**Background**

Adult collectors buy tin robots in the style of the 1960s. Our range has none that plays music. We want a wind-up tin drummer robot that walks across a table, with a drum on its belly, a cymbal above the drum and a dish aerial on its head. Its colours are gold, red and blue.

**Goals**

- It walks by lifting one foot and then the other, each by 1.5 mm or more.
- It stays upright at every point of its step on a level table.
- One stick beats the drum sideways and the other rises against the cymbal. Each moves 3 mm or more at its tip.
- One winding lasts 15 s or more.
- It costs no more than 12 dollars to make.

**Constraints**

- 50,000 a year.
- No taller than 105 mm, and no heavier than 75 g with its key.
- The key is taken off before the robot walks. It fits our spare keys' standard: a 2.5 mm square, engaged by 5 mm or more.
- A hard turn of the key, 0.07 N m, against a fully wound spring must do no harm.
- The robot may be knocked over. Its whole weight may then rest on any piece that sticks out.
- It is used in dry rooms, with a drop of light oil at the pivots.
- The maker is a sheet-metal toy works that assembles by hand. It cannot print sheet, so each piece has one colour. Its punched bearings have 0.1 mm of play; anything closer takes a second operation, which costs.

**Design reasoning**

### What the brief asks in forces

I take 60 g as the design mass, so the weight is 0.59 N. Three cases matter:

- **Lifting the body.** With a crank throw of 1.2 mm the crankshaft needs 0.59 × 1.2 = 0.7 N mm, besides friction.
- **The hard turn of the key.** 70 N mm at the winding arbor becomes 70 / 8 = 8.8 N mm at the crankshaft behind an 8 to 1 step. I use this for a jammed arm or leg.
- **The fall.** 0.59 N rests on any piece that sticks out: the edge of the dish, the drum, the cymbal, an arm or a foot.

### Choices that shape the robot

| Question | Option | Verdict |
|---|---|---|
| How it walks | Wheels in the feet, dummy legs | No lift; fails the 1.5 mm |
| | Legs lifted by cams, returned by springs | Extra springs, and the return is only as strong as they are |
| | Two opposed cranks, legs sliding on a fixed rod | Chosen: both strokes are driven |
| Standing on one foot | Plain soles side by side | The inner edge is 5.2 mm from the middle, so the robot falls inward |
| | Full soles across the middle | The two collide |
| | Two narrow prongs on each sole | Chosen |
| First gear step | 6 to 1 | 4.4 usable turns give 26 crank turns: 13 s at two a second |
| | 8 to 1 | Chosen: 35 crank turns, about 17 s |
| Holding the speed | Air vane | Must spin much faster, so it needs another gear step |
| | Rocking weight | Chosen |
| Joining the shell | Screws | More pieces and time, against the 12 dollars |
| | Folded tabs | Chosen |

### Legs that pass each other

The height is shared out first: 54 mm to the deck, 27.8 mm for neck, head and dome, and 12.5 mm for the aerial. The guide rod goes high under the deck, at 48 mm, and the crankshaft at 24 mm. The foot is then twice as far from the rod as the crank is, so the 2.4 mm swing of the crank becomes a 4.8 mm stroke. The lift is 2 × 1.2 = 2.4 mm.

The prongs are 2.6 mm wide and reach 4.2 mm past the middle, at the same places on both feet. When the feet are level, they are 4.8 mm apart fore and aft; when they are in line, they are 2.4 mm apart in height. So the prongs never meet.

Leg and sole are one stamping of 0.46 mm steel, which saves a joint.

### Spring, train and speed

The mainspring is a strip of 0.2 × 5.9 mm, about 580 mm long, between motor plates 10 mm apart. It gives 206,000 × 5.9 × 0.2³ / 12 × 2π / 580 = 8.8 N mm a turn. It is solid after about 5.4 turns, at 48 N mm, where the mean bending stress is 6 × 48 / (5.9 × 0.2²) = 1,220 MPa. That calls for hardened spring steel, 52 HRC.

A 64-tooth gear drives the crankshaft's 8-tooth pinion. A 40-tooth gear on the crankshaft drives another pinion of 8, which turns a ten-tooth escape wheel. Each crank turn must therefore push 50 teeth past the rocker. I expect about two crank turns a second at full wind.

The teeth are only module 0.3, so play of 0.1 mm in the bearings would open the meshes too far. Only the train's three holes in each plate, and the main gear's bore, get the second operation. All other pivots stay as punched.

A click plate on the arbor's square slips over the main gear during winding and drives it afterwards. The arbor ends 0.5 mm outside the torso. The key reaches in and covers more than 10 mm of the square.

### Two arms, two movements

**Right arm.** A pin 1.1 mm off the crankshaft's axis drives a link and an 8 mm lever. The arm rocks through 2 × asin(1.1 / 8) = 16°, which is 7.7 mm at the tip, 28 mm from the shoulder. The stick is a coil and gives if it travels too far.

**Left arm.** A link would need joints that swivel two ways, and it would press rather than strike. Instead a two-lobed cam pushes the arm outward and a spring throws it back, once for each step. The swing is about 10.7°, or 28 × 0.187 = 5 mm at the tip. The arm's bracket is riveted to the motor, so no folded shell tab sets the gap at the cam.

### Shell and what sticks out

The shell is 0.2 mm steel. Since each piece has one colour, the borders between pieces follow the colours: a gold torso, a red neck and cap, a blue drum shell with red heads. The drum shell is 0.38 mm and the dish 0.61 mm, because they carry the weight in a fall. At the drum, the 0.2 mm rims of the heads touch the table first.

| Pieces | Material | Process | What it asks of the shape |
|---|---|---|---|
| Torso wrap, head front and back, neck, leg covers, drum shell | Steel DC01, painted | Blanked, some embossed, folded or rolled | One thickness, slots clear of bends |
| Sides, arms, hands, feet, ears, cap, drumheads | DC01, painted | Drawn, trimmed, pierced | No undercut, rounded corners |
| Dish, cymbal | DC01, nickel | Dished, pierced | Shallow form, wide webs |
| Motor plates, legs, link, levers, bracket, rocker | DC01, zinc | Stamped | Holes no smaller than the sheet is thick |
| Arm plates; key | DC01, painted; nickel | Stamped | As above |
| Gears, escape wheel | Brass C260 | Stamped | Flat blanks |
| Arbor, shafts, pillars, hinge pin, stem, ferrules | Cold-heading steel C10C | Headed wire; pinions hobbed | Steps that fall toward the ends, soft tails for riveting |
| Guide rod, post, knob, link pin, eyelet, stick tips | Brass C260 | Headed | As above |
| Mainspring, sticks, return spring | Spring steel | Coiled | Gentle bends |
| Click plate | Spring steel | Stamped | Rounded root corners |
| Cranks, arbor bush | Acetal | Moulded | Play of 0.2 mm on the cranks |

The only bought parts are three DIN 6799 retaining rings, size 1.5.

### Building it so that the walk is tried early

1. Stake the crankshaft's gear, the escape wheel and the rocker on their shafts, and build up the arbor.
2. Load one motor plate, add the other and the arm bracket, and rivet them.
3. Fit legs, rings, cranks, link and left lever. Try walk and beat on the bare motor.
4. Tab the finished drum to the torso wrap, set the neck on the deck and bring the motor in from below, with its rocker upright.
5. Add the head, close the sides, then fit arm plates, arm shells and hands.

### Check against the brief

| Target | Verdict |
|---|---|
| Foot lift 1.5 mm | To be tested: 2.4 mm from the cranks, or 2.2 mm with the play of both legs on them taken up. The legs can also lean sideways in their play, which lowers the raised sole's outer edge |
| Upright throughout | To be tested. The prongs bear on pips 2.9 mm past the middle, so the margin is small. The centre of mass must first be worked out round a whole crank turn, with the legs leaning in their play |
| Sticks 3 mm | Met: about 5 and 7.7 mm |
| 15 s a winding | To be tested: about 17 s expected |
| 12 dollars | Not costed. Tabs, one-piece legs and few finished holes serve it; pieces and hand assembly must be priced at 50,000 a year before release |
| 105 mm high | Met: 94 mm |
| 75 g with key | To be tested: 60 g is the design figure |
| 2.5 mm square, 5 mm engaged | Met: over 10 mm |
| 0.07 N m | To be tested. The arbor's square sees only 70 / (0.208 × 2.5³) = 22 MPa, but the spring's tightest bend is estimated at 1,560 MPa against a yield of about 1,650 |
| Knocked over | To be tested. The stem's seat in the 0.2 mm dome, the drumhead rims, the cymbal, the arms and the feet must each be worked out under 0.59 N |
| Dry rooms, light oil | Met by material: brass, zinc and acetal bear the oil. Of the pieces made here, only the springs, the click plate and the sticks are bare steel; they and the bought rings need a wipe of it too |

These weak spots remain; the finger, the bracket and the main gear stay open:

- The spring has no pre-wind. The robot stops with about one turn left, so rewinding takes only 4 to 4.7 turns.
- At full swing only about 0.6 mm of the left lever's finger still bears on the cam, so wear there needs watching. Unless a wear test clears it, finger or cam must become longer.
- If the left arm is blocked after a hard turn of the key, the lower flange of its bracket sees about 215 MPa, near the yield of soft steel. DC01 may yield from 140 MPa, so the bracket needs sheet thicker than its 0.3 mm, or a stronger steel. This must be tested.
- The main gear also goes on turned over; the assembler must look. It needs a mark on one face, which isn't in the model yet.
- The right arm's shaft has little lead-in, which suits hands but not a machine.

### Raw edges under the torso

Along the bottom of the torso wrap, front and back, bare 0.2 mm steel could cut a finger that lifts the robot. Both lower edges are therefore hemmed: folded inward, with a flap of 1.2 mm, 0.5 mm thick in all. The wrap's other outer edges stay as sheared, under the sides.

The motor has to pass the hems from below:

- **Back.** Motor plates that ended 0.3 mm inside the torso's back would foul the hem by 0.2 mm. They end 0.7 mm inside it and clear the hem by 0.2 mm.
- **Front.** Here the rocker reaches furthest. A hem 2.3 mm up the belly, where the straight wall begins, would stand 0.16 mm in its way. The belly leans forward, so the hem is set 4.5 mm up, and the upright rocker clears it by 0.2 mm. The sides' lowest front tabs sit 8 mm up, clear of the flap.

design.py (build123d, millimetres) builds the pieces and their assembly, and ends with product, the parts list, where each made piece names the folder of its shop programs. Its other words: bodies: what moves as one, the first standing still; joins: how the copies of a body hold; joints: a tree, each at 0 in the pose drawn; loose: taken away before the rest moves; stops: copies that meet at the end of a range; loops: pins that close a linkage; couples: gears, screws, belts and cables; followers: pushed along until they touch; springs: their two ends; order: each copy with the way it comes from, and how far; show: about six seconds of the product at work; along: threaded on before the wire is fixed; pushed: stays until it is moved on; bends: pressed aside as the other moves; yearly: how many are made in a year; spec: the ratings, loads, sizes and flows of such a product; turn: leaves its place by turning; tolerances: datums, sizes and fits that matter, by piece. Part 1 of 2:

FILE: design.py
"""Wind-up tin drummer robot. It faces -y; left and right are its own, and its left is +x."""
from math import acos, asin, cos, degrees, pi, radians, sin, tan

from build123d import *


LEFT, RIGHT = 1, -1
TIN, STIFF, PLATE = 0.2, 0.3, 0.46  # sheet of shell, brackets and motor
TAB_W, TAB_L, TAB_PLAY = 1.6, 1.3, 0.3
SLOT_REACH = (TAB_W + TAB_PLAY) / 2
HOOP_T, DISH_T, KEY_T, ARM_T, LEVER_T = 0.38, 0.61, 0.61, 0.76, 0.91  # sheet of what takes a knock or a twist
PLAY, MOULD_PLAY, GRIP = 0.1, 0.2, 0.04  # of metal pivots; of moulded ones; of pressed hubs
LEAD = 0.2  # chamfer on the ends of shafts

# Torso
DECK, HEM, BACK = 54, 15.7, 15.8
TORSO = [Vector(-12.6, HEM), Vector(-16.3, 37.5), Vector(-9.3, DECK), Vector(BACK, DECK), Vector(BACK, HEM)]
TORSO_RADII = [2.6, 2, 1.2, 4, 4]
BELLY, CHEST, TOP, REAR = range(4)  # the walls between those corners
SIDE_X, SIDE_DEPTH, SIDE_R, WRAP_X, SEAM_X = 17, 2.2, 0.8, 16.2, 14.2
SEAM_WINDOW = 1.8  # a side's tab lies over its window, and is pushed down through it
FOLD_UP, FOLD_BACK, FOLD_R, FOLD_L = 4.5, 4.2, 0.15, 1.2  # the wrap's hems: way up belly and back, radius at mid-sheet, length of the flap
SEAM_TABS = [(BELLY, 8), (CHEST, 4.5), (CHEST, 14.5), (TOP, 4.5), (TOP, 18.5), (REAR, 9), (REAR, 29)]  # wall, way along it
CHEST_PADS = [(0, 10.8, 12, 10.4, 0.8), (-9.9, 8.9, 3.4, 14.2, 0.8), (9.9, 8.9, 3.4, 14.2, 0.8)]  # x, way up, width, height, radius
CHEST_KNOBS, KNOB_UP, KNOB_D, PAD_H = (-2.5, 2.5), 2.9, 2, 0.4

# Head
NECK_W, NECK_D, NECK_H = 23, 16.5, 2
HEAD_W, HEAD_D, HEAD_H, HEAD_R, HEAD_FLANGE = 25, 18.5, 19, 0.9, 2
HEAD_Z = DECK + NECK_H
HEAD_TABS = [(x, y * (HEAD_D / 2 - HEAD_FLANGE)) for x in (-8.5, 8.5) for y in (-1, 1)]
BACK_TABS = (4, 15)  # heights on the head
GOGGLES = [(0, 9.2), (3, 6.4), (10.6, 6.4), (10.6, 17.4), (0, 17.4)]  # half outlines
VISOR = [(0, 12.4), (3.9, 8.7), (7.9, 8.7), (7.9, 14.8), (0, 14.8)]
MOUTH = [(0, 1.6), (10.2, 1.6), (10.2, 4.9), (2.3, 4.9), (0, 7.2)]
EYE_X, EYE_Z, EYE_D, FACE_H = 5.2, 12, 3.4, 0.3
EAR_D, EAR_H, EAR_DOME_D, EAR_DOME_H, EAR_Z = 11.6, 2.4, 8.4, 2, 9.3
CAP_W, CAP_D, CAP_H, CAP_TAB_X, DOME_D, DOME_H = 24, 17.6, 2.5, 6.4, 15.8, 4.3
CAP_SLOTS = [(x, (TIN - CAP_D) / 2) for x in (-CAP_TAB_X, CAP_TAB_X)]
DOME_TOP = HEAD_Z + HEAD_H + CAP_H + DOME_H
STEM_D, STEM_R, STEM_BEND, STEM_REACH = 1.4, 4.6, 78, 3.7
DISH_W, DISH_H, DISH_R = 24, 15, 22
DISH_SLOTS = [(1.7, 2.7, 6.2), (5, 1, 5.4), (8.3, 1, 3.9)]  # x, from and to in height
DISH_SLOT_W, EYELET_D = 2, 2.5
STEM_HEAD, STEM_KEY = (3.4, 0.6), (2.2, 0.45)

# Drum
DRUM = Vector(-29, 29.5)
DRUM_R, DRUM_X, DRUM_SKIRT, SKIN_R, SKIN_X = 12.4, 4.6, 2.4, 9.3, 4
HOOP_R, HOOP_X, STAY_W, STAY_APART, STAY_FOOT, STAY_TAB = 11.4, 4.3, 4, 6.4, 11, 7
DRUM_TABS = (42, 162, 282)  # degrees from the belly
CYMBAL_R, CYMBAL_Z, BELL_R, BELL_H = 11.3, 44, 7, 4.8
POST_D, POST_FOOT, POST_NECK, RIVET_D, CYMBAL_HOLE, CYMBAL_LIFT = 3, 4.4, 2.1, 1.6, 2.4, 0.45  # the cymbal rocks under its knob

# Arms
SHOULDER, ARM_X = Vector(1, 38.5), 19.5
ARM_H, ARM_EDGE, ARM_BLEND, HOOK_W = 4.4, 1.1, 1.2, 3
UPPER_ARM, UPPER_ANGLE, UPPER_W = 17.5, 224, 8.2
FOREARM, FORE_ANGLE, FORE_W, FORE_KNEE, FORE_SLOPE = 9.5, 150, 7, 4.8, 12  # from its knee the forearm falls to the wrist
SHOULDER_R, ELBOW_R, BOSS_H, BOSS_CROWN = 7.5, 5.2, 1, 0.5
HAND_AT, STICK_AT = 14.6, 17.6  # from the elbow
HAND_L, HAND_W, HAND_H, PALM = 15, 13, 3.4, 0.5
FERRULE_L, STICK_D, STICK_WIRE, TIP_D, TIP_L = 4.7, 2.2, 0.35, 5.2, 4.6
SOCKET_D, CRIMP_L = 3.1, 1.1
STICK_L, STICK_TURNS, FERRULE_BORE, TIP_BORE = 14.1, 32, 3.2, 3.2
ELBOW = Vector(UPPER_ARM, 0).rotate(Axis.Z, UPPER_ANGLE)

# Legs and feet
LEG_X, LEG_Y, LEG_W, COVER_X, COVER_H = 6, -2.6, 10.4, 13, 8.8
FOOT_X, FOOT_Y, FOOT_W, FOOT_L, FOOT_H, FOOT_R = 12, -2, 13, 31, 7, 2.8
TOE_R, HEEL_R, FOOT_TABS = 6.8, 3.6, (-10.2, 6)
PRONGS, PRONG_W, PRONG_REACH = (-13.2, 9), 2.6, 4.2
SOLE_TOP = TIN + PLATE

# Clockwork
INSIDE = 5  # half the room between the plates
OUTSIDE = INSIDE + PLATE
MODULE, SHIFT, BACKLASH, PINION, MAIN_TEETH, CRANK_TEETH = 0.3, 0.3, 0.1, 8, 64, 40
CLOSER = 0.05  # the centres stand this much short; under load the pivots' play opens them
TRAIN_PLAY, GEAR_PLAY, JIG_ZONE = 0.05, 0.03, 0.04  # play of the wheels' pivots, and of the main gear on the arbor; position of their holes
CRANK, THROW, ECCENTRIC_D, SHAFT_D, PIVOT_D, WHEEL_SEAT = Vector(-5, 24), 1.2, 6.2, 1.8, 1.2, 2.4
ARBOR = CRANK + Vector(MODULE * (MAIN_TEETH + PINION) / 2 - CLOSER, 0).rotate(Axis.Z, 18)
ESCAPE = CRANK + Vector(MODULE * (CRANK_TEETH + PINION) / 2 - CLOSER, 0).rotate(Axis.Z, 105)
STAR_TEETH, STAR_R, STAR_ROOT, ROCKER_T, BOB_R = 10, 4.6, 3.4, 0.91, 4.8
ROCKER_X, ROCKER_COLLAR, ROCKER_STAKE = -4.6, (3.4, 0.8), (0.4, 0.15)  # its shaft's collar: diameter, length; the staked ring: spread, height
ROCKER = ESCAPE + Vector(0, 9)
GUIDE, GUIDE_D = CRANK + Vector(0, 24), 2.6
CLIP_SHAFT, CLIP_GROOVE, CLIP_D, CLIP_T, GROOVE_W = 2, 1.5, 4, 0.4, 0.5  # retaining ring DIN 6799 1.5; its groove is as wide as the thinnest blade
MAIN_X, MAIN_T, CRANK_GEAR_X, STAR_X = -2.1, 0.76, -3.5, -4.45
SQUARE, SEAT_D, CORE_D, JOURNAL_D, ARBOR_END = 2.5, 3.3, 5, 3, -17.5  # winding square 2.5, as for toy keys
BUSH_D, BUSH_COLLAR, PIN_CRANK_R = 5, 6, 4.2
SPRING_T, SPRING_W, SPRING_R, SPRING_STEP, HALF_TURNS, SPRING_TAIL, EYE_R = 0.2, 5.9, 3.1, 0.23, 28, 5.6, 1.4
SPRING_RADII = [SPRING_R + k * SPRING_STEP for k in range(HALF_TURNS + 1)]
CLICK_T, CLICK_R, CLICK_W, WINDOWS = 0.2, 4.2, 1.4, 6
PILLAR_D, LUGS, LUG_W = 2.5, (-3, 4), 2.4
LONG_PILLARS, FRONT_PILLAR = [ARBOR + Vector(SPRING_TAIL, SPRING_RADII[-1] + EYE_R), Vector(13, 18.4)], Vector(-10.4, 43)
CRANK_END, SHAFT_END, SHAFT_FLAT, PIN_D, PIN_THROW, ROCK_ARM, LINK_X = 9.6, 8.8, 0.3, 2, 1.1, 8, -10.2
CRANK_SEAT = 1.6  # the crankshaft's ends, whose knurl passes through its bearings
ROCK_D, ROCK_FLATS, ROCK_SEAT, ROCK_JOURNAL = 3.8, 2.4, 3.2, 2.6
ROCK_LEVER_X = LINK_X + PLATE + PLAY
LINK_TOP = SHOULDER - Vector(ROCK_ARM, 0).rotate(Axis.Z, degrees(asin(PIN_THROW / ROCK_ARM)))
LINK_FOOT = CRANK - Vector(0, PIN_THROW)
CAM_R, CAM_LIFT, CAM_LOBES, CAM_PHASE = 2.6, 2.4, 2, 100  # a beat to each step: a lobe lifts the stick while the body sinks
HINGE_X, HINGE_D, LEVER_X, LEVER_H, EAR_W = 14.5, 2, 11, 9, 4.6
BRACKET_TABS = (-7.5, 9.5)  # from the shoulder
STRIKE, SWING, CYMBAL_ROCK = -2.45, 12.6, 8.5  # degrees at which the left stick meets the drumhead, the arm the torso, the cymbal its knob
FINGER_X, FINGER_Y, SEAT_Y, RETURN_D, RETURN_WIRE, RETURN_FREE = 7.5, -9.2, 5.4, 3, 0.2, 7.1
RETURN_X = OUTSIDE + STIFF
RETURN_L = LEVER_X - RETURN_X
BUSH_END, KEY_L, BOW_W, BOW_L = -OUTSIDE - 0.4, 21.5, 20, 10  # the key goes in on the right side, up to the bush


def across(x, at=Vector(), turn=0):
    """The place of a piece whose own Z lies along x, at (y, z) in the side view."""
    return Plane((x, at.X, at.Y), x_dir=(0, 1, 0), z_dir=(1, 0, 0)).location * Rot(Z=turn)


def polar_point(radius, angle):
    return Vector(radius, 0).rotate(Axis.Z, angle)


def heading(way):
    return Vector(1, 0).get_signed_angle(way, Vector(0, 0, 1))


def wall(index, way, x=0):
    """A plane on the outside of a torso wall: Y along the wall, Z outward."""
    along = (TORSO[index + 1] - TORSO[index]).normalized()
    at = TORSO[index] + along * way
    return Plane((x, at.X, at.Y), x_dir=(1, 0, 0), z_dir=(0, -along.Y, along.X))


def path(start, angle, steps):
    """A line of straights (length) and bends (radius, degrees to the left)."""
    at, way = Vector(start), polar_point(1, angle)
    with BuildLine() as line:
        for step in steps:
            edge = JernArc(at, way, *step) if isinstance(step, tuple) else Line(at, at + way * step)
            at, way = edge @ 1, edge % 1
    return Wire(line.edges())


def ribbon(line, thickness):
    """The section of sheet that follows a centre line."""
    with BuildSketch() as section:
        add(line)
        trace(line_width=thickness)
    return section.sketch


def bent(points, radius, thickness):
    """The section of sheet through corner points of its centre line."""
    with BuildLine() as line:
        FilletPolyline(points, radius=radius)
    return ribbon(line.line, thickness)


def hook(grip, fitted, t=TIN, angle=90):
    """The section of a tab that rises along Y through grip and is folded to +X when fitted."""
    inner = min(max(0.15, t / 2), grip - 0.05)
    straight, radius, tip = grip - inner, inner + t / 2, TAB_L - inner
    steps = [straight, (radius, -angle), tip] if fitted else [straight + radius * pi / 2 + tip]
    return ribbon(path((0, 0), 90, steps), t)


def tab(root, out, fold, grip, fitted, t=TIN, width=TAB_W):
    with BuildPart() as part:
        with BuildSketch(Plane(root, x_dir=fold, z_dir=Vector(fold).cross(Vector(out)))):
            add(hook(grip, fitted, t))
        extrude(amount=width / 2, both=True)
    return part.part


def round_tab(radius, z, way, grip, fitted, t=TIN, width=TAB_W, angle=90):
    """A tab on a round wall, on +X; it points up (way 1) or down and is folded inward."""
    span = degrees(width / radius)
    with BuildPart() as part:
        with BuildSketch(Plane((radius, 0, z), x_dir=(-1, 0, 0), z_dir=(0, way, 0))):
            add(hook(grip, fitted, t, angle))
        revolve(revolution_arc=span)
    return part.part.rotate(Axis.Z, -span / 2)


def slot(t=TIN, width=TAB_W):
    """The hole for a tab, its length along X."""
    with BuildSketch() as hole:
        SlotOverall(width + t + 2 * TAB_PLAY, t + TAB_PLAY)
    return hole.sketch


def lug_slot():
    """The hole for a lug that locates: it fits the lug's width, along X."""
    with BuildSketch() as hole:
        RectangleRounded(LUG_W + PLAY, PLATE + TAB_PLAY, 0.15)
    return hole.sketch


def pad(length, width, radius, height):
    """A boss with a flat top of that size and walls at 45 degrees."""
    with BuildPart() as part:
        with BuildSketch(Plane.XY.offset(height)):
            Circle(radius) if length == width == 2 * radius else RectangleRounded(length, width, radius)
        extrude(amount=-height, taper=-45)
    return part.part


def embossed(sheet, places, boss, t):
    """The sheet with a hollow boss raised at each place on its face."""
    with BuildPart() as part:
        add(sheet)
        with Locations(*places):
            add(boss)
            with Locations((0, 0, -t)):
                add(boss, mode=Mode.SUBTRACT)
    return part.part


def spun(section):
    with BuildPart() as part:
        with BuildSketch(Plane.XZ):
            add(section)
        revolve()
    return part.part


def stepped(start, *steps):
    """A round piece along Z, from (diameter, length) steps."""
    with BuildPart() as part:
        for diameter, length in steps:
            with BuildSketch(Plane.XY.offset(start)):
                Circle(diameter / 2)
            extrude(amount=length)
            start += length
    return part.part


def pointed(shaft, ends=(0, -1), lead=LEAD):
    """The shaft with a lead-in on its lower (0) and upper (-1) end."""
    with BuildPart() as part:
        add(shaft)
        chamfer([part.edges().sort_by(Axis.Z)[end] for end in ends], lead)
    return part.part


def grooved(shaft, *starts):
    """The shaft with a groove for a retaining ring above each height."""
    with BuildPart() as part:
        add(shaft)
        for start in starts:
            add(coil(2 * CLIP_SHAFT, CLIP_SHAFT - CLIP_GROOVE / 2, GROOVE_W).moved(Pos(Z=start)), mode=Mode.SUBTRACT)
    return part.part


def coil(outer, wire, length):
    with BuildPart() as part:
        add(stepped(0, (outer, length)))
        Hole(outer / 2 - wire)
    return part.part


def crimped(sleeve, outer, core, start, fitted):
    """A sleeve that slips over a core; when fitted, a band of it is squeezed into the core."""
    bore = core - GRIP
    closed = (outer**2 - (core + PLAY)**2 + bore**2)**0.5
    with BuildPart() as part:
        add(sleeve)
        if fitted:
            add(stepped(start, (outer, CRIMP_L)), mode=Mode.SUBTRACT)
            add(coil(closed, (closed - bore) / 2, CRIMP_L).moved(Pos(Z=start)))
    return part.part


def tail(diameter, fitted):
    """The end of a rivet as a step: its head when fitted, else the shank that gives it."""
    return (1.5 * diameter, 0.4) if fitted else (diameter, 0.4 * 1.5**2)


def staked(seat, core, fitted, spread=0.6, height=0.3):
    """The end of a wheel's seat as a step on a thinner core: a ring when fitted, else the length that gives it."""
    ring = seat + spread
    return (ring, height) if fitted else (seat, height * (ring**2 - core**2) / (seat**2 - core**2))


def flats(diameter, across_flats):
    with BuildSketch() as section:
        Circle(diameter / 2)
        Rectangle(diameter + 1, across_flats, mode=Mode.INTERSECT)
    return section.sketch


def teeth(count, shift, backlash=0):
    """An involute wheel with a tooth on +X."""
    pitch = MODULE * count / 2
    base, root, tip = pitch * cos(radians(20)), pitch + MODULE * (shift - 1.25), pitch + MODULE * (shift + 1)
    involute = lambda r: tan(a := acos(min(base / r, 1))) - a
    thick = MODULE * (pi / 2 + 2 * shift * tan(radians(20))) - backlash
    half = lambda r: degrees(thick / 2 / pitch + involute(pitch) - involute(r))
    radii = (root, (max(root, base) + tip) / 2, tip)
    with BuildSketch() as wheel:
        with BuildLine():
            for k in range(count):
                at = 360 * k / count
                rise, fall = ([polar_point(r, at + way * half(r)) for r in radii] for way in (-1, 1))
                ThreePointArc(rise)
                Line(rise[2], fall[2])
                ThreePointArc(fall)
                Line(fall[0], polar_point(root, at + 360 / count - half(root)))
        make_face()
    return wheel.sketch


def trimmed(sheet):
    """A drawn sheet, cut off at its rim, z = 0."""
    with BuildPart() as part:
        add(sheet)
        split(bisect_by=Plane.XY)
    return part.part


def hollow(form):
    """The drawn sheet between a form and the same form one thickness smaller."""
    with BuildPart() as part:
        add(form(0))
        add(form(TIN), mode=Mode.SUBTRACT)
    return part.part


def handed(part, side, about=Plane.XY):
    return part if side == LEFT else part.mirror(about)


SKIRT = 5  # a drawn wall runs this far past its rim until it is trimmed


# Torso

def torso_outline(grow):
    with BuildSketch() as outline:
        with BuildLine():
            FilletPolyline(TORSO, radius=TORSO_RADII, close=True)
        make_face()
        if grow:
            offset(amount=grow)
    return outline.sketch


BELLY_WAY = (TORSO[1] - TORSO[0]).normalized()
DRUM_LEAN = heading(BELLY_WAY) - 90
DRUM_UP = (DRUM - TORSO[0]).dot(BELLY_WAY)
DRUM_OFF = (DRUM - TORSO[0] - BELLY_WAY * DRUM_UP).length
LUG_PLACES = [Location((side * (INSIDE + PLATE / 2), y), 90) for side in (LEFT, RIGHT) for y in LUGS]


def deck_slots():
    # Slots for the motor's lugs and the head's tabs
    with BuildSketch() as holes:
        with Locations(*LUG_PLACES):
            add(lug_slot())
        with Locations(*HEAD_TABS):
            add(slot())
    return holes.sketch


def torso_wrap_plain():
    """Its lower edges are hemmed inward, for the fingers that lift the robot."""
    front, rear = TORSO[0] + BELLY_WAY * FOLD_UP, HEM + FOLD_BACK
    with BuildPart() as part:
        with BuildSketch(Plane.YZ):
            add(torso_outline(0))
            add(torso_outline(-TIN), mode=Mode.SUBTRACT)
        extrude(amount=WRAP_X, both=True)
        with BuildSketch(Plane.YZ):
            Polygon(front + polar_point(-1, DRUM_LEAN), front + polar_point(1, DRUM_LEAN),
                    (BACK - 1, rear), (BACK + 1, rear), (BACK + 1, 0), (TORSO[0].X - 1, 0))
        extrude(amount=WRAP_X, both=True, mode=Mode.SUBTRACT)
        with BuildSketch(Plane.YZ):
            add(ribbon(path(front + polar_point(TIN / 2, DRUM_LEAN), DRUM_LEAN - 90, [(FOLD_R, 180), FOLD_L]), TIN))
            add(ribbon(path((BACK - TIN / 2, rear), -90, [(FOLD_R, -180), FOLD_L]), TIN))
        extrude(amount=WRAP_X, both=True)
        with BuildSketch(*[wall(*place, way * (SEAM_X + TIN - SEAM_WINDOW / 2)) for place in SEAM_TABS for way in (-1, 1)]):
            RectangleRounded(SEAM_WINDOW, TAB_W + TAB_PLAY, 0.15)
        with BuildSketch(*[wall(BELLY, DRUM_UP + way * STAY_APART / 2) for way in (-1, 1)]):
            add(slot(HOOP_T, STAY_TAB))
        with BuildSketch(Plane.XY.offset(DECK)):
            add(deck_slots())
        extrude(amount=-TIN, mode=Mode.SUBTRACT)
    return part.part


def make_torso_wrap():
    part = torso_wrap_plain()
    for x, up, width, height, radius in CHEST_PADS:
        part = embossed(part, [wall(CHEST, up, x)], pad(width, height, radius, PAD_H), TIN)
    return embossed(part, [wall(CHEST, KNOB_UP, x) for x in CHEST_KNOBS], pad(KNOB_D, KNOB_D, KNOB_D / 2, PAD_H), TIN)


def side_form(inset):
    with BuildPart() as part:
        with BuildSketch(Plane.XY.offset(-SKIRT)):
            add(torso_outline(TIN + 0.05 - inset))
        extrude(amount=SKIRT + SIDE_DEPTH - inset)
        fillet(part.faces().sort_by(Axis.Z)[-1].edges(), SIDE_R - inset)
    return part.part


BRACKET_Z = LEVER_H / 2 + PLAY + STIFF / 2  # of the bracket's flanges, from the shoulder


def side_holes(side):
    # Left: window for the arm lever, slots for its bracket. Right: holes clear of shaft and key
    with BuildSketch() as holes:
        with Locations(SHOULDER):
            if side == LEFT:
                RectangleRounded(EAR_W + 2, LEVER_H + 1, 0.5)
                with Locations(*[(y, BRACKET_Z) for y in BRACKET_TABS]):
                    add(slot(STIFF))
            else:
                Circle(ROCK_D / 2 + 0.7)
        if side == RIGHT:
            with Locations(ARBOR):
                Circle(3)
    return holes.sketch


def make_side(side, fitted=True):
    with BuildPart() as part:
        add(trimmed(hollow(side_form)))
        for place in SEAM_TABS:
            plane = wall(*place).offset(TIN / 2 + 0.05)
            add(tab((plane.origin.Y, plane.origin.Z), (0, 0, -1), (-plane.z_dir.Y, -plane.z_dir.Z), SIDE_X - SIDE_DEPTH - SEAM_X - TIN / 2, fitted))
        with BuildSketch():
            add(side_holes(side))
        extrude(amount=SIDE_DEPTH, mode=Mode.SUBTRACT)
    return handed(part.part, side)


# Head

def make_neck():
    with BuildPart() as part:
        for plane, size, other in ((Plane.XZ, NECK_W, NECK_D), (Plane.YZ, NECK_D, NECK_W)):
            half = (size - TIN) / 2
            with BuildSketch(plane):
                add(bent([(-half, NECK_H), (-half, TIN / 2), (half, TIN / 2), (half, NECK_H)], 1.5 * TIN, TIN))
            extrude(amount=other / 2 - 3 * TIN, both=True)
        with BuildSketch():
            add(deck_slots())
        extrude(amount=TIN, mode=Mode.SUBTRACT)
    return part.part


def head_panel(fitted):
    """The front wall of the head with its flanges; two tabs run down through neck and deck."""
    y, low, high, bend = (TIN - HEAD_D) / 2, TIN / 2, HEAD_H - TIN / 2, 1.5 * TIN
    edge = HEAD_FLANGE - HEAD_D / 2
    with BuildPart() as part:
        with BuildSketch(Plane.YZ):
            add(bent([(edge, high), (y, high), (y, low), (edge - 3 * TIN, low)], bend, TIN))
        extrude(amount=HEAD_W / 2 - HEAD_R - TIN, both=True)
        for x, _ in HEAD_TABS[::2]:
            with BuildSketch(Plane.YZ.offset(x)):
                add(bent([(edge - 3 * TIN, low), (edge, low), (edge, -1)], bend, TIN))
            extrude(amount=TAB_W / 2, both=True)
            add(tab((x, edge, -1), (0, 0, -1), (0, 1, 0), NECK_H + TIN - 1, fitted))
    return part.part

def face_relief():
    """Goggles, eyes and mouth, raised from z = 0."""
    whole = lambda half: [*half, *((-x, z) for x, z in half[-2:0:-1])]
    with BuildPart() as part:
        for half in (GOGGLES, MOUTH):
            with BuildSketch():
                Polygon(whole(half))
            extrude(amount=FACE_H, taper=45)
        with BuildSketch(Plane.XY.offset(FACE_H)):
            Polygon(whole(VISOR))
        extrude(amount=-FACE_H, taper=45, mode=Mode.SUBTRACT)
        with Locations((-EYE_X, EYE_Z), (EYE_X, EYE_Z)):
            add(pad(EYE_D, EYE_D, EYE_D / 2, FACE_H))
    return part.part


FACE = Plane.XZ.offset(HEAD_D / 2)
EAR_TAB_R = (EAR_D - TIN) / 2
EAR_SLOTS = [EAR_Z + way * (EAR_TAB_R - 0.03) for way in (-1, 1)]

def make_head_front(fitted=True):
    x, y, rear = (HEAD_W - TIN) / 2, (TIN - HEAD_D) / 2, HEAD_D / 2 - TIN
    with BuildPart() as part:
        with BuildSketch(Plane.XY.offset(3 * TIN)):
            add(bent([(-x, rear), (-x, y), (x, y), (x, rear)], HEAD_R - TIN / 2, TIN))
        extrude(amount=HEAD_H - 6 * TIN)
        with BuildSketch():
            with Locations(*[(way * x, HEAD_R + TIN - HEAD_D / 2) for way in (-1, 1)]):
                Rectangle(TIN, HEAD_D - HEAD_R - 2 * TIN, align=(Align.CENTER, Align.MIN))
        extrude(amount=HEAD_H)
        add(head_panel(fitted))
        for way in (-1, 1):
            for z in BACK_TABS:
                add(tab((way * x, rear, z), (0, 1, 0), (-way, 0, 0), TIN, fitted))
        with BuildSketch(Plane.YZ):
            with Locations(*[(0, z) for z in EAR_SLOTS]):
                add(slot())
        extrude(amount=HEAD_W, both=True, mode=Mode.SUBTRACT)
        with BuildSketch(Plane.XY.offset(HEAD_H)):
            with Locations(*CAP_SLOTS):
                add(slot())
        extrude(amount=-TIN, mode=Mode.SUBTRACT)
    return embossed(part.part, [FACE], face_relief(), TIN)


def make_head_back(fitted=True):
    with BuildPart() as part:
        add(head_panel(fitted))
        with BuildSketch(FACE):
            with Locations((0, HEAD_H / 2)):
                Rectangle(HEAD_W, HEAD_H - 6 * TIN)
            with Locations(*[(way * HEAD_W / 2, z) for way in (-1, 1) for z in BACK_TABS]):
                Rectangle(4 * TIN, TAB_W + TAB_PLAY, mode=Mode.SUBTRACT)
        extrude(amount=-TIN)
        with Locations(*[(x, -HEAD_D / 2, HEAD_H) for x, _ in CAP_SLOTS]):
            Box(TAB_W + TAB_PLAY, HEAD_D - CAP_D + 2 * TIN + TAB_PLAY, 1.6, mode=Mode.SUBTRACT)
    return part.part


def dome(diameter, height, inset):
    """A cap of a sphere that stands on z = 0, with its wall thickness taken off."""
    radius = (diameter**2 / 4 + height**2) / 2 / height
    with BuildPart() as part:
        with Locations((0, 0, height - radius)):
            Sphere(radius - inset)
        split(bisect_by=Plane.XY.offset(-inset))
    return part.part


def ear_form(inset):
    with BuildPart() as part:
        add(stepped(-SKIRT, (EAR_D - 2 * inset, SKIRT + EAR_H - inset)))
        fillet(part.edges().sort_by(Axis.Z)[-1], 1 - inset)
        with Locations((0, 0, EAR_H)):
            add(dome(EAR_DOME_D, EAR_DOME_H, inset))
    return part.part


def make_ear(fitted=True):
    with BuildPart() as part:
        add(trimmed(hollow(ear_form)))
        with PolarLocations(0, 2, 90):
            add(round_tab(EAR_TAB_R, 0, -1, TIN, fitted))
    return part.part


def cap_form(inset):
    with BuildPart() as part:
        with BuildSketch(Plane.XY.offset(-SKIRT)):
            RectangleRounded(CAP_W - 2 * inset, CAP_D - 2 * inset, 1.2 - inset)
        extrude(amount=SKIRT + CAP_H - inset)
        fillet(part.faces().sort_by(Axis.Z)[-1].edges(), 0.8 - inset)
        with Locations((0, 0, CAP_H)):
            add(dome(DOME_D, DOME_H + 0.25, inset))
        split(bisect_by=Plane.XY.offset(CAP_H + DOME_H - inset), keep=Keep.BOTTOM)
    return part.part


def stem_hole():
    with BuildSketch() as hole:
        Circle((STEM_D + PLAY) / 2)
        RectangleRounded(STEM_KEY[0] + PLAY, STEM_KEY[1] + PLAY / 2, 0.1)
    return hole.sketch


def make_cap(fitted=True):
    with BuildPart() as part:
        add(trimmed(hollow(cap_form)))
        for way in (-1, 1):
            for x in (-CAP_TAB_X, CAP_TAB_X):
                add(tab((x, way * (CAP_D - TIN) / 2, 0), (0, 0, -1), (0, -way, 0), TIN, fitted))
        with BuildSketch():
            add(stem_hole())
        extrude(amount=CAP_H + DOME_H, mode=Mode.SUBTRACT)
    return part.part


STEM_PATH = [(STEM_R, STEM_BEND), STEM_REACH]
STEM_TAIL = TIN + STEM_HEAD[1]
STEM_END = path((0, 0), 90, STEM_PATH) @ 1
DISH_PLACE = Pos(0, STEM_END.X, DOME_TOP + STEM_END.Y) * Rot(X=STEM_BEND) * Pos(Z=-0.9)


def make_stem(fitted=True):
    """Wire that is headed before it is bent. With the head on an anvil, two lugs are staked down from its flanks, into the dome's notches and over them."""
    with BuildPart() as part:
        with BuildSketch():
            Circle(STEM_D / 2)
        sweep(path=Plane.YZ * path((0, 0), 90, STEM_PATH))
        add(stepped(-STEM_TAIL, STEM_HEAD, (STEM_D, TIN)))
        if fitted:
            Box(*STEM_KEY, TIN, align=(Align.CENTER, Align.CENTER, Align.MAX))
            Box(3.2, 0.9, 0.35, align=(Align.CENTER, Align.CENTER, Align.MIN))
            with Locations((-STEM_D / 2, 0, 1), (STEM_D / 2, 0, 1)):
                Box(0.6, 2 * STEM_D, 1.2, mode=Mode.SUBTRACT)
    return part.part


def dish_sheet():
    """A shallow bowl that opens to +Z, with a flat for the eyelet."""
    rise = degrees((DISH_W / 2 + 3) / DISH_R)
    return spun(ribbon(path((0, -DISH_T / 2), 0, [2.4, (DISH_R, rise)]), DISH_T))


def dish_slots():
    with BuildSketch() as holes:
        for x, low, high in DISH_SLOTS:
            with GridLocations(2 * x, low + high, 2, 2):
                RectangleRounded(DISH_SLOT_W, high - low, 0.5)
    return holes.sketch


def make_dish():
    with BuildPart() as part:
        add(dish_sheet())
        with BuildSketch():
            Ellipse(DISH_W / 2, DISH_H / 2)
            Circle((EYELET_D + PLAY) / 2, mode=Mode.SUBTRACT)
            add(dish_slots(), mode=Mode.SUBTRACT)
        extrude(amount=5, both=True, mode=Mode.INTERSECT)
    return part.part


def make_eyelet(fitted=True):
    """Rolled over in front of the dish; its barrel behind, is crimped on the stem."""
    rolled, height, barrel, bore = 4.2, 0.5, 2.3, STEM_D + PLAY
    length = height if fitted else height * (rolled**2 - bore**2) / (EYELET_D**2 - bore**2)
    with BuildPart() as part:
        add(stepped(-DISH_T - 2.1, (barrel, 1.6), (4, 0.5), (EYELET_D, DISH_T), (rolled if fitted else EYELET_D, length)))
        if fitted:
            fillet(part.edges().sort_by(Axis.Z)[-1], 0.3)
        Hole(bore / 2)
    return crimped(part.part, barrel, STEM_D, -DISH_T - 1.9, fitted)


# Drum

def drum_hoop_path():
    """The centre line of the drum shell: a ring whose two ends turn out to the belly, along +X."""
    bend, flat, stay = 0.5, 0.5, STAY_APART / 2
    gap = 18
    for _ in range(5):
        gap = degrees(acos(0) - acos((stay + bend + flat * cos(radians(gap))) / (HOOP_R + bend)))
    leg = DRUM_OFF - (HOOP_R + bend) * cos(radians(gap)) - flat * sin(radians(gap))
    return path((DRUM_OFF, stay), 180, [leg, (bend, gap - 90), flat, (HOOP_R, 360 - 2 * gap), flat, (bend, gap - 90), leg]), gap


def make_drum_shell(fitted=True):
    line, gap = drum_hoop_path()
    with BuildPart() as part:
        with BuildSketch():
            add(ribbon(line, HOOP_T))
        extrude(amount=HOOP_X, both=True)
        with BuildSketch(Plane.XY.offset(STAY_W / 2), Plane.XY.offset(-HOOP_X)):
            Polygon((0, 0), polar_point(20, -gap - 3), polar_point(20, gap + 3))
        extrude(amount=HOOP_X - STAY_W / 2, mode=Mode.SUBTRACT)
        for way in (-1, 1):
            with Locations((DRUM_OFF, way * STAY_APART / 2)):
                Box(DRUM_OFF - DRUM_R, HOOP_T, STAY_FOOT, align=(Align.MAX, Align.CENTER, Align.CENTER))
            add(tab((DRUM_OFF, way * STAY_APART / 2, 0), (1, 0, 0), (0, way, 0), TIN, fitted, HOOP_T, STAY_TAB))
            with Locations(*[Rot(Z=angle) for angle in DRUM_TABS]):
                add(round_tab(HOOP_R, way * HOOP_X, way, DRUM_X - HOOP_X, fitted, HOOP_T, 2.2))
        with BuildSketch(Plane((0, 0, 0), z_dir=polar_point(1, 90 - DRUM_LEAN))):
            Circle((RIVET_D + PLAY) / 2)
        extrude(amount=DRUM_R, mode=Mode.SUBTRACT)
    return part.part


def drumhead_sheet():
    skin, crest, rim = SKIN_X - DRUM_X + DRUM_SKIRT - TIN / 2, DRUM_SKIRT - TIN / 2, DRUM_R - TIN / 2
    return spun(bent([(0, skin), (SKIN_R, skin), (SKIN_R + 0.9, crest), (rim, crest), (rim, -SKIRT)], [0.8, 0.8, 0.7], TIN))


def drumhead_slots():
    with BuildSketch() as holes:
        with PolarLocations(HOOP_R - 0.05, len(DRUM_TABS)):
            add(slot(HOOP_T, 2.2), rotation=90)
    return holes.sketch


def make_drumhead():
    with BuildPart() as part:
        add(trimmed(drumhead_sheet()))
        with BuildSketch():
            add(drumhead_slots())
        extrude(amount=DRUM_SKIRT, mode=Mode.SUBTRACT)
    return part.part


def cymbal_sheet():
    top = BELL_H - STIFF / 2
    return spun(bent([(0, top), (2.8, top), (BELL_R, 0.6), (2 * CYMBAL_R - BELL_R, -0.8)], 1.5, STIFF))


def make_cymbal():
    with BuildPart() as part:
        add(cymbal_sheet())
        Cylinder(CYMBAL_R, 4 * BELL_H, mode=Mode.INTERSECT)
        Hole(CYMBAL_HOLE / 2)
    return part.part


POST_Z = DRUM.Y + HOOP_R + HOOP_T / 2
POST_L, KNOB_H = CYMBAL_Z + BELL_H - STIFF - POST_Z, 3.4


def make_cymbal_post(fitted=True):
    """The knob is pressed home on the neck, which leaves the cymbal room to rock."""
    end = tail(RIVET_D, fitted)
    return pointed(stepped(-HOOP_T - 0.05 - end[1], end, (RIVET_D, HOOP_T + 0.05), (POST_FOOT, 0.6), (POST_D, POST_L - 0.6),
                           (POST_NECK, STIFF + CYMBAL_LIFT), (RIVET_D, KNOB_H + 0.3)), [-1])


def make_cymbal_knob():
    with BuildPart() as part:
        add(stepped(0, (5.4, KNOB_H)))
        fillet(part.edges().sort_by(Axis.Z)[-1], 1.7)
        fillet(part.edges().sort_by(Axis.Z)[0], 1.3)
        Hole((RIVET_D - GRIP) / 2)
    return part.part


# Arms

UPPER, FORE = Rot(Z=UPPER_ANGLE), Pos(ELBOW) * Rot(Z=FORE_ANGLE)
FORE_TOP = FORE * Pos(FORE_KNEE, 0, ARM_H) * Rot(Y=FORE_SLOPE)
WRIST_TABS = [FORE * Location((7.8, way * (FORE_W - TIN) / 2), 90 - 90 * way) for way in (-1, 1)]  # in front of the torso, where pliers reach
HOOK_ANGLE = UPPER_ANGLE - 180
HAND_TABS = [Location((0.9, way * (HAND_W - TIN) / 2), 90 - 90 * way) for way in (-1, 1)]
ARM_RIBS = [*(UPPER * Pos(along, 0, ARM_H) for along in (8.7, 9.9, 11.1)), *(FORE_TOP * Pos(X=along) for along in (1.4, 2.5, 3.6))]


def arm_outline(inset):
    """Shoulder, upper arm, elbow and forearm, blended; it runs on past the wrist."""
    with BuildSketch() as outline:
        Circle(SHOULDER_R)
        with Locations(ELBOW):
            Circle(ELBOW_R)
        for limb, length, width in ((UPPER, UPPER_ARM, UPPER_W), (FORE, FOREARM + 3, FORE_W)):
            with Locations(limb):
                Rectangle(length, width, align=(Align.MIN, Align.CENTER))
        offset(amount=ARM_BLEND, kind=Kind.INTERSECTION)
        offset(amount=-ARM_BLEND - inset)
    return outline.sketch


def arm_form(inset):
    with BuildPart() as part:
        with BuildSketch(Plane.XY.offset(-SKIRT)):
            add(arm_outline(inset))
        extrude(amount=SKIRT + ARM_H - inset)
        split(bisect_by=Plane(FORE_TOP).offset(-inset), keep=Keep.BOTTOM)
        fillet(part.edges().filter_by(Plane.XY).filter_by(Plane(FORE_TOP)).sort_by(Axis.Z)[-1], 3 - inset)
        walls = part.faces().filter_by(lambda face: abs(face.normal_at().Z) < 1e-3)
        fillet([edge for edge in walls.edges() if edge.bounding_box().min.Z > 0], ARM_EDGE - inset)
    return part.part


def joint_boss(radius):
    """The raised disc on shoulder or elbow, with a low crown in its middle."""
    points = [(0, BOSS_H + BOSS_CROWN), (0.5, BOSS_H + BOSS_CROWN), (0.6 * radius, BOSS_H), (radius - 1, BOSS_H), (radius - 0.3, 0), (radius, 0)]
    return spun(bent([(r, z - TIN / 2) for r, z in points], [1, 1, 0.7, 0.4], TIN))


def arm_sheet():
    with BuildPart() as part:
        add(embossed(hollow(arm_form), ARM_RIBS, pad(0.4, 3.8, 0.15, 0.15), TIN))
        for at, radius in ((Vector(), SHOULDER_R - ARM_EDGE - 0.1), (ELBOW, ELBOW_R - ARM_EDGE - 0.1)):
            with Locations(Pos(at) * Pos(Z=ARM_H)):
                Cylinder(radius, 4 * TIN, mode=Mode.SUBTRACT)
                add(joint_boss(radius))
    return part.part


def past_wrist():
    with BuildSketch() as end:
        with Locations(FORE * Pos(X=FOREARM)):
            Rectangle(4, FORE_W + 1, align=(Align.MIN, Align.CENTER))
    return end.sketch


def make_arm(side, fitted=True):
    """The shoulder's hook is bent on the bench. The shell is hooked on its plate and swung down, and the wrist's two tabs are folded."""
    with BuildPart() as part:
        add(trimmed(arm_sheet()))
        with BuildSketch():
            add(past_wrist())
        extrude(amount=ARM_H, mode=Mode.SUBTRACT)
        with Locations(*WRIST_TABS):
            add(tab((0, 0, 0), (0, 0, -1), (0, -1, 0), ARM_T, fitted))
        add(round_tab(SHOULDER_R - TIN / 2, 0, -1, ARM_T, fitted, TIN, HOOK_W, 84), rotation=(0, 0, HOOK_ANGLE))
    return handed(part.part, side)


HAND = FORE * Pos(X=HAND_AT)


def make_arm_plate(side):
    # It closes the arm, and its wrist carries the hand
    with BuildPart() as part:
        with BuildSketch():
            add(arm_outline(0))
            add(past_wrist(), mode=Mode.SUBTRACT)
            with BuildSketch(mode=Mode.PRIVATE) as wrist:
                add(hand_outline(0))
                split(bisect_by=Plane.YZ.offset(2.8), keep=Keep.BOTTOM)
                with Locations((STICK_AT - HAND_AT, 0)):
                    Circle(3, mode=Mode.SUBTRACT)
            add(HAND * wrist.sketch)
            with Locations(*WRIST_TABS, *(HAND * place for place in HAND_TABS)):
                Rectangle(TAB_W + TAB_PLAY, TIN + TAB_PLAY, mode=Mode.SUBTRACT)
            with Locations(Location(polar_point(SHOULDER_R, HOOK_ANGLE), HOOK_ANGLE)):
                Rectangle(0.8, HOOK_W + TAB_PLAY, mode=Mode.SUBTRACT)
            if side == LEFT:
                with GridLocations(0, LEVER_H - PLATE, 1, 2):
                    add(lug_slot(), mode=Mode.SUBTRACT)
            else:
                add(flats(ROCK_D + 0.05, ROCK_FLATS + 0.05), rotation=90, mode=Mode.SUBTRACT)
        extrude(amount=ARM_T)
    return part.part


def hand_outline(inset):
    with BuildSketch() as outline:
        with Locations(((HAND_L - HAND_W) / 2, 0)):
            SlotOverall(HAND_L - 2 * inset, HAND_W - 2 * inset)
    return outline.sketch


def hand_form(inset):
    with BuildPart() as part:
        with BuildSketch(Plane.XY.offset(-SKIRT)):
            add(hand_outline(inset))
        extrude(amount=SKIRT + HAND_H - inset)
        fillet(part.faces().sort_by(Axis.Z)[-1].edges(), 2.2 - inset)
        with Locations(Pos(Z=HAND_H - inset) * Rot(X=180)):
            add(pad(6.2, 6.2, 3.1, PALM), mode=Mode.SUBTRACT)
            with Locations((3, 0)):
                add(pad(5, 3.2, 1, PALM), mode=Mode.SUBTRACT)
    return part.part


CLAW = [(4.8, -1.5), (6.2, -1.5), (10, -5.3), (10, 5.3), (6.2, 1.5), (4.8, 1.5)]
PALM_Z = HAND_H - PALM - TIN


def hand_notches():
    """The claw's notch and the way in for the forearm."""
    with BuildSketch() as notches:
        Polygon(CLAW)
        with Locations((FOREARM - HAND_AT + PLAY, 0)):
            Rectangle(4, FORE_W + 2 * PLAY, align=(Align.MAX, Align.CENTER))
    return notches.sketch


def ferrule_hole():
    with BuildSketch() as hole:
        with Locations((STICK_AT - HAND_AT, 0)):
            Circle((RIVET_D + PLAY) / 2)
    return hole.sketch


def make_hand(fitted=True):
    with BuildPart() as part:
        add(trimmed(hollow(hand_form)))
        extrude(hand_notches() + ferrule_hole(), amount=HAND_H, dir=(0, 0, 1), mode=Mode.SUBTRACT)
        with Locations(*HAND_TABS):
            add(tab((0, 0, 0), (0, 0, -1), (0, -1, 0), ARM_T, fitted))
    return part.part


def make_ferrule(fitted=True):
    # The stick's socket is a rivet of its own
    with BuildPart() as part:
        add(stepped(-FERRULE_L, (SOCKET_D, FERRULE_L), (RIVET_D, TIN), tail(RIVET_D, fitted)))
        add(stepped(-FERRULE_L, (STICK_D + PLAY, FERRULE_BORE)), mode=Mode.SUBTRACT)
        chamfer(part.edges().group_by(Axis.Z)[0].sort_by(SortBy.LENGTH)[0], LEAD)
    return crimped(part.part, SOCKET_D, STICK_D, LEAD + 0.1 - FERRULE_L, fitted)


def make_stick():
    return coil(STICK_D, STICK_WIRE, STICK_L)


def make_stick_tip():
    """A bead that is twisted on to the stick; seven coils spring back into its tight bore."""
    with BuildPart() as part:
        with BuildSketch(Plane.XZ):
            with BuildLine():
                FilletPolyline((0, 0), (TIP_D / 2, 0), (TIP_D / 2, -2), (1.3, -TIP_L), (0, -TIP_L), radius=[0.5, 3, 1.6])
                Line((0, -TIP_L), (0, 0))
            make_face()
        revolve()
        add(stepped(-TIP_BORE, (STICK_D - GRIP, TIP_BORE)), mode=Mode.SUBTRACT)
        chamfer(part.edges().group_by(Axis.Z)[-1].sort_by(SortBy.LENGTH)[0], 2 * LEAD)
    return part.part


# Legs: drawn for the left side, with the foot on the floor

HIP = CRANK - Vector(0, THROW)
COVER_Z = SOLE_TOP + FOOT_H
COVER_TAB_Z = COVER_Z + 3
FOOT_TAB_PLACES = [Location((FOOT_X + way * (FOOT_W - TIN) / 2, y), -90 * way) for way in (-1, 1) for y in FOOT_TABS]


def leg_plain():
    root, inner = LEG_X + 2 * PLATE + 0.5, FOOT_X - FOOT_W / 2 - 0.3
    with BuildPart() as part:
        with BuildSketch(Plane.XY.offset(TIN)):
            with Locations((FOOT_X, FOOT_Y)):
                RectangleRounded(FOOT_W + 0.6, FOOT_L + 0.6, FOOT_R + 0.3)
            with Locations(*[(-PRONG_REACH, y) for y in PRONGS]):
                SlotOverall(FOOT_X, PRONG_W, align=(Align.MIN, Align.CENTER))
            with Locations((inner, LEG_Y)):
                Rectangle(root - inner, LEG_W + 1.2, align=(Align.MIN, Align.CENTER), mode=Mode.SUBTRACT)
            with Locations(*FOOT_TAB_PLACES):
                Rectangle(TAB_W + TAB_PLAY, 0.8, mode=Mode.SUBTRACT)
                with Locations((0, 0.4)):
                    Rectangle(TAB_W + TAB_PLAY, 0.8, mode=Mode.SUBTRACT)
        extrude(amount=PLATE)
        with BuildSketch(Plane.XZ.offset(-LEG_Y)):
            add(bent([(root, TIN + PLATE / 2), (LEG_X + PLATE / 2, TIN + PLATE / 2), (LEG_X + PLATE / 2, 3)], 1.5 * PLATE, PLATE))
        extrude(amount=LEG_W / 2, both=True)
        front, rear, top = LEG_Y - LEG_W / 2, LEG_Y + LEG_W / 2, GUIDE.Y - THROW
        with BuildSketch(Plane.YZ.offset(LEG_X)):  # above the cover
            Polygon((front, 3), (rear, 3), (rear, 19), (HIP.X + 2, 30), (GUIDE.X + 2, top), (GUIDE.X - 2, top), (HIP.X - 2, HIP.Y), (front, HIP.Y))
            with Locations(HIP):
                Circle(ECCENTRIC_D / 2 + 1.5)
                Circle((ECCENTRIC_D + MOULD_PLAY) / 2, mode=Mode.SUBTRACT)
            with Locations((GUIDE.X, top)):
                SlotCenterToCenter(2 * THROW + 0.6, 4.6, rotation=90)
                SlotCenterToCenter(2 * THROW + 0.6, CLIP_SHAFT + PLAY, rotation=90, mode=Mode.SUBTRACT)
            with Locations((front, COVER_TAB_Z), (rear, COVER_TAB_Z)):
                Rectangle(4 * TIN, TAB_W + TAB_PLAY, mode=Mode.SUBTRACT)
        extrude(amount=PLATE)
    return part.part


def leg_pips(side):
    """Under each prong a pip stands level with the foot's folded tabs; three more keep the leg off the motor plate, well on its eccentric."""
    soles = [(Plane((side * (PRONG_W / 2 - PRONG_REACH), y, TIN), z_dir=(0, 0, -1)), 0.8, 0.8, 0.4, TIN) for y in PRONGS]
    return soles + [(Plane((side * LEG_X, y, z), z_dir=(-side, 0, 0)), 0.8, 0.8, 0.4, 0.4) for y, z in ((-5.8, 17.4), (0.6, 17.4), (GUIDE.X, 42))]


def make_leg(side):
    """Leg and sole in one."""
    part = handed(leg_plain(), side, Plane.YZ)
    for plane, *pip in leg_pips(side):
        part = embossed(part, [plane], pad(*pip), PLATE)
    return part


COVER_RIB = (3.6, 0.6, 0.25, 0.2)
COVER_RIBS = [Plane((COVER_X, 0, z), x_dir=(0, 1, 0), z_dir=(1, 0, 0)) for z in (1.4, 3.1, 4.8, 6.5)]

def leg_cover_plain(fitted):
    x, y, root = COVER_X - TIN / 2, (LEG_W - TIN) / 2, LEG_X + PLATE
    with BuildPart() as part:
        with BuildSketch():
            add(bent([(root, -y), (x, -y), (x, y), (root, y)], 0.6, TIN))
        extrude(amount=COVER_H)
        for way in (-1, 1):
            add(tab((root, way * y, COVER_TAB_Z - COVER_Z), (-1, 0, 0), (0, -way, 0), PLATE, fitted))
    return part.part


def make_leg_cover(fitted=True):
    return embossed(leg_cover_plain(fitted), COVER_RIBS, pad(*COVER_RIB), TIN)

def foot_form(inset):
    with BuildPart() as part:
        with BuildSketch(Plane.YZ.offset(FOOT_X)) as profile:
            with Locations((FOOT_Y, -SKIRT)):
                Rectangle(FOOT_L - 2 * inset, SKIRT + FOOT_H - inset, align=(Align.CENTER, Align.MIN))
            for end, radius in ((0, TOE_R), (-1, HEEL_R)):
                fillet(profile.vertices().group_by(Axis.Y)[-1].sort_by(Axis.X)[end], radius - inset)
        extrude(amount=FOOT_W / 2 - inset, both=True)
        flanks = part.faces().filter_by(Axis.X).edges()
        fillet([edge for edge in flanks if edge.center().Z > 0.1 - SKIRT], FOOT_R - inset)
    return part.part


def leg_window():
    with BuildSketch() as window:
        with Locations((0, LEG_Y)):
            Rectangle(2 * (LEG_X + PLATE + 0.5), LEG_W + 0.6)
    return window.sketch


def make_foot(side, fitted=True):
    with BuildPart() as part:
        add(trimmed(hollow(foot_form)))
        extrude(leg_window(), amount=FOOT_H, mode=Mode.SUBTRACT)
        with Locations(*FOOT_TAB_PLACES):
            add(tab((0, 0, 0), (0, 0, -1), (0, -1, 0), PLATE, fitted))
    return handed(part.part, side, Plane.YZ)


# Clockwork

def train_holes(side):
    """The bearings that set the gears' centres: place and diameter. They are finished in one jig."""
    return [(ARBOR, JOURNAL_D if side == LEFT else BUSH_D), (CRANK, SHAFT_D + TRAIN_PLAY), (ESCAPE, PIVOT_D + TRAIN_PLAY)]


def make_motor_plate(side, fitted=True, stock=0):
    top = DECK - TIN
    with BuildPart() as part:
        with BuildSketch() as outline:
            Polygon((-10, HEM), (BACK - 0.7, HEM), (BACK - 0.7, 41), (7, top), (-7.5, top), (-12.3, 46), (-12.3, 24))
            fillet(outline.vertices(), 1)
            holes = [(SHOULDER, CLIP_SHAFT if side == LEFT else ROCK_JOURNAL), (ROCKER, PIVOT_D), (GUIDE, CLIP_SHAFT), *((at, RIVET_D) for at in (FRONT_PILLAR, *LONG_PILLARS))]
            for places, more in ((holes, PLAY), (train_holes(side), -stock)):
                for at, diameter in places:
                    with Locations(at):
                        Circle((diameter + more) / 2, mode=Mode.SUBTRACT)
        extrude(amount=PLATE)
        for y in LUGS:
            add(tab((y, top, PLATE / 2), (0, 1, 0), (0, 0, side), 2 * TIN, fitted, PLATE, LUG_W))
    return part.part


def make_pillar(bracket=0, fitted=True):
    """The long pillars also rivet the arm's bracket to the left plate."""
    end = tail(RIVET_D, fitted)
    return stepped(-OUTSIDE - end[1], end, (RIVET_D, PLATE), (PILLAR_D, 2 * INSIDE), (RIVET_D, PLATE + bracket), end)


GUIDE_CLIP, ROCK_CLIP, CLIP_END = LEG_X + PLATE + PLAY, OUTSIDE + PLAY, CLIP_T + 0.8  # where the grooves begin; the shaft beyond that
GUIDE_GROOVES = (GUIDE_CLIP, -GUIDE_CLIP - GROOVE_W)


def guide_rod_plain():
    end = (CLIP_SHAFT, GUIDE_CLIP + CLIP_END - INSIDE)
    return pointed(stepped(-GUIDE_CLIP - CLIP_END, end, (GUIDE_D, 2 * INSIDE), end), lead=1.5 * LEAD)


def make_guide_rod():
    """Its shoulders lie between the plates; its ends guide the legs' slots, under retaining rings."""
    return grooved(guide_rod_plain(), *GUIDE_GROOVES)


def make_clip():
    with BuildPart() as part:
        with BuildSketch():
            Circle(CLIP_D / 2)
            Circle(CLIP_GROOVE / 2, mode=Mode.SUBTRACT)
            Rectangle(CLIP_D, 0.85 * CLIP_GROOVE, align=(Align.MIN, Align.CENTER), mode=Mode.SUBTRACT)
        extrude(amount=CLIP_T)
    return part.part


CORE_X, JOURNAL_L, SLIT = MAIN_X + MAIN_T + PLAY, 1, 0.4
SPRING_X = CORE_X + PLAY


def arbor_plain():
    """Round, with a point that finds the key's socket."""
    shaft = stepped(ARBOR_END, (SEAT_D, CORE_X - ARBOR_END), (CORE_D, INSIDE - PLAY - CORE_X), (JOURNAL_D - TRAIN_PLAY, JOURNAL_L))
    return pointed(pointed(shaft, [0], 1), [-1])


def make_arbor():
    with BuildPart() as part:
        add(arbor_plain())
        with BuildSketch(Plane.XY.offset(ARBOR_END)):
            Circle(SEAT_D)
            Rectangle(SQUARE, SQUARE, mode=Mode.SUBTRACT)
        extrude(amount=MAIN_X - ARBOR_END, mode=Mode.SUBTRACT)
        with BuildSketch(Plane.XY.offset(SPRING_X)):
            Rectangle(SLIT, 2 * CORE_D)
        extrude(amount=2 * INSIDE, mode=Mode.SUBTRACT)
    return part.part


def make_arbor_bush():
    """Pushed on the square, it holds the click to the gear; the right plate keeps it on. Its journal sets the main gear's centre, so the mould is lapped to size there."""
    with BuildPart() as part:
        add(stepped(BUSH_END, (BUSH_D - PLAY, PLATE + 0.55), (BUSH_COLLAR, INSIDE + MAIN_X - CLICK_T - 0.15)))
        with BuildSketch():
            Rectangle(SQUARE - GRIP, SQUARE - GRIP)
        extrude(amount=-2 * INSIDE, mode=Mode.SUBTRACT)
    return part.part


HOOK_R = 0.9
HOOK_TURN = degrees(asin(HOOK_R / (SPRING_R - HOOK_R)))
SPRING_PATH = [CORE_D / 2 - 0.2 + HOOK_R / tan(radians(HOOK_TURN)), (HOOK_R, -90 - HOOK_TURN), (SPRING_R, HOOK_TURN - 180),
               *((radius, -180) for radius in SPRING_RADII[1:]), SPRING_TAIL, (EYE_R, 160), (EYE_R, 160)]


def make_mainspring():
    """A tongue in the arbor's slit, a spiral of half turns, a closed eye for the pillar. It is solid after 5.4 turns, at 48 N mm and 1560 MPa at most; a harder turn of the key only pulls on the strip."""
    with BuildPart() as part:
        with BuildSketch():
            add(ribbon(path((0, CORE_D / 2 - 0.2), -90, SPRING_PATH), SPRING_T))
        extrude(amount=SPRING_W)
    return part.part


CLICK_L, CLICK_TIP, CLICK_FILLET = 5.6, [(0.9, 25), 1.5], 0.3


def make_click():
    """Two spring tongues, whose tips drop into the main gear's windows, deeper than gear, bush and arbor can drift apart."""
    tip = path((0, CLICK_T / 2), 0, CLICK_TIP)
    root = tip.bounding_box().max.X + 0.06
    with BuildPart() as part:
        with BuildSketch() as plate:
            RectangleRounded(5.6, 2 * CLICK_L + 2.8, 0.5)
            with PolarLocations(0, 2):
                with Locations((0, CLICK_L)):
                    Rectangle(CLICK_R + CLICK_W / 2, 1.4, align=Align.MIN)
                with Locations((CLICK_R, root)):
                    Rectangle(CLICK_W, CLICK_L - root, align=(Align.CENTER, Align.MIN))
            fillet(plate.vertices().filter_by(lambda v: abs(abs(v.Y) - CLICK_L) < 1e-3 and abs(v.X) < CLICK_R), CLICK_FILLET)
            Rectangle(SQUARE + 0.05, SQUARE + 0.05, mode=Mode.SUBTRACT)
        extrude(amount=CLICK_T)
        for way in (-1, 1):
            with BuildSketch(Plane((way * CLICK_R, way * root, 0), x_dir=(0, -way, 0), z_dir=(-way, 0, 0))):
                add(ribbon(tip, CLICK_T))
            extrude(amount=CLICK_W / 2, both=True)
    return part.part


def make_main_gear(stock=0):
    with BuildPart() as part:
        with BuildSketch():
            add(teeth(MAIN_TEETH, -SHIFT, BACKLASH), rotation=heading(CRANK - ARBOR) + 180 / MAIN_TEETH)
            Circle((SEAT_D + GEAR_PLAY - stock) / 2, mode=Mode.SUBTRACT)
            with PolarLocations(CLICK_R, WINDOWS):
                RectangleRounded(CLICK_W + 0.8, 2, 0.25, align=(Align.CENTER, Align.MIN), mode=Mode.SUBTRACT)
        extrude(amount=MAIN_T)
    return part.part


def pinion(start, length):
    with BuildPart() as part:
        with BuildSketch(Plane.XY.offset(start)):
            add(teeth(PINION, SHIFT))
        extrude(amount=length)
    return part.part


PINION_D = MODULE * (PINION + 2 + 2 * SHIFT)
CRANK_PINION, ESCAPE_PINION = (CRANK_GEAR_X + PLATE, 1.85), (STAR_X + PLATE, 1.5)
CRANK_START, FLANGE_X = OUTSIDE + 0.15, LEG_X + PLATE + 0.15
CRANK_TURN = heading(ARBOR - CRANK)  # a tooth of the pinion points at the arbor


def wheel_seat(x, fitted):
    """The knurled seat beside a pinion; its end is staked over the wheel."""
    ring = staked(WHEEL_SEAT, SHAFT_D, fitted)
    return stepped(x - ring[1], ring, (WHEEL_SEAT, PLATE))
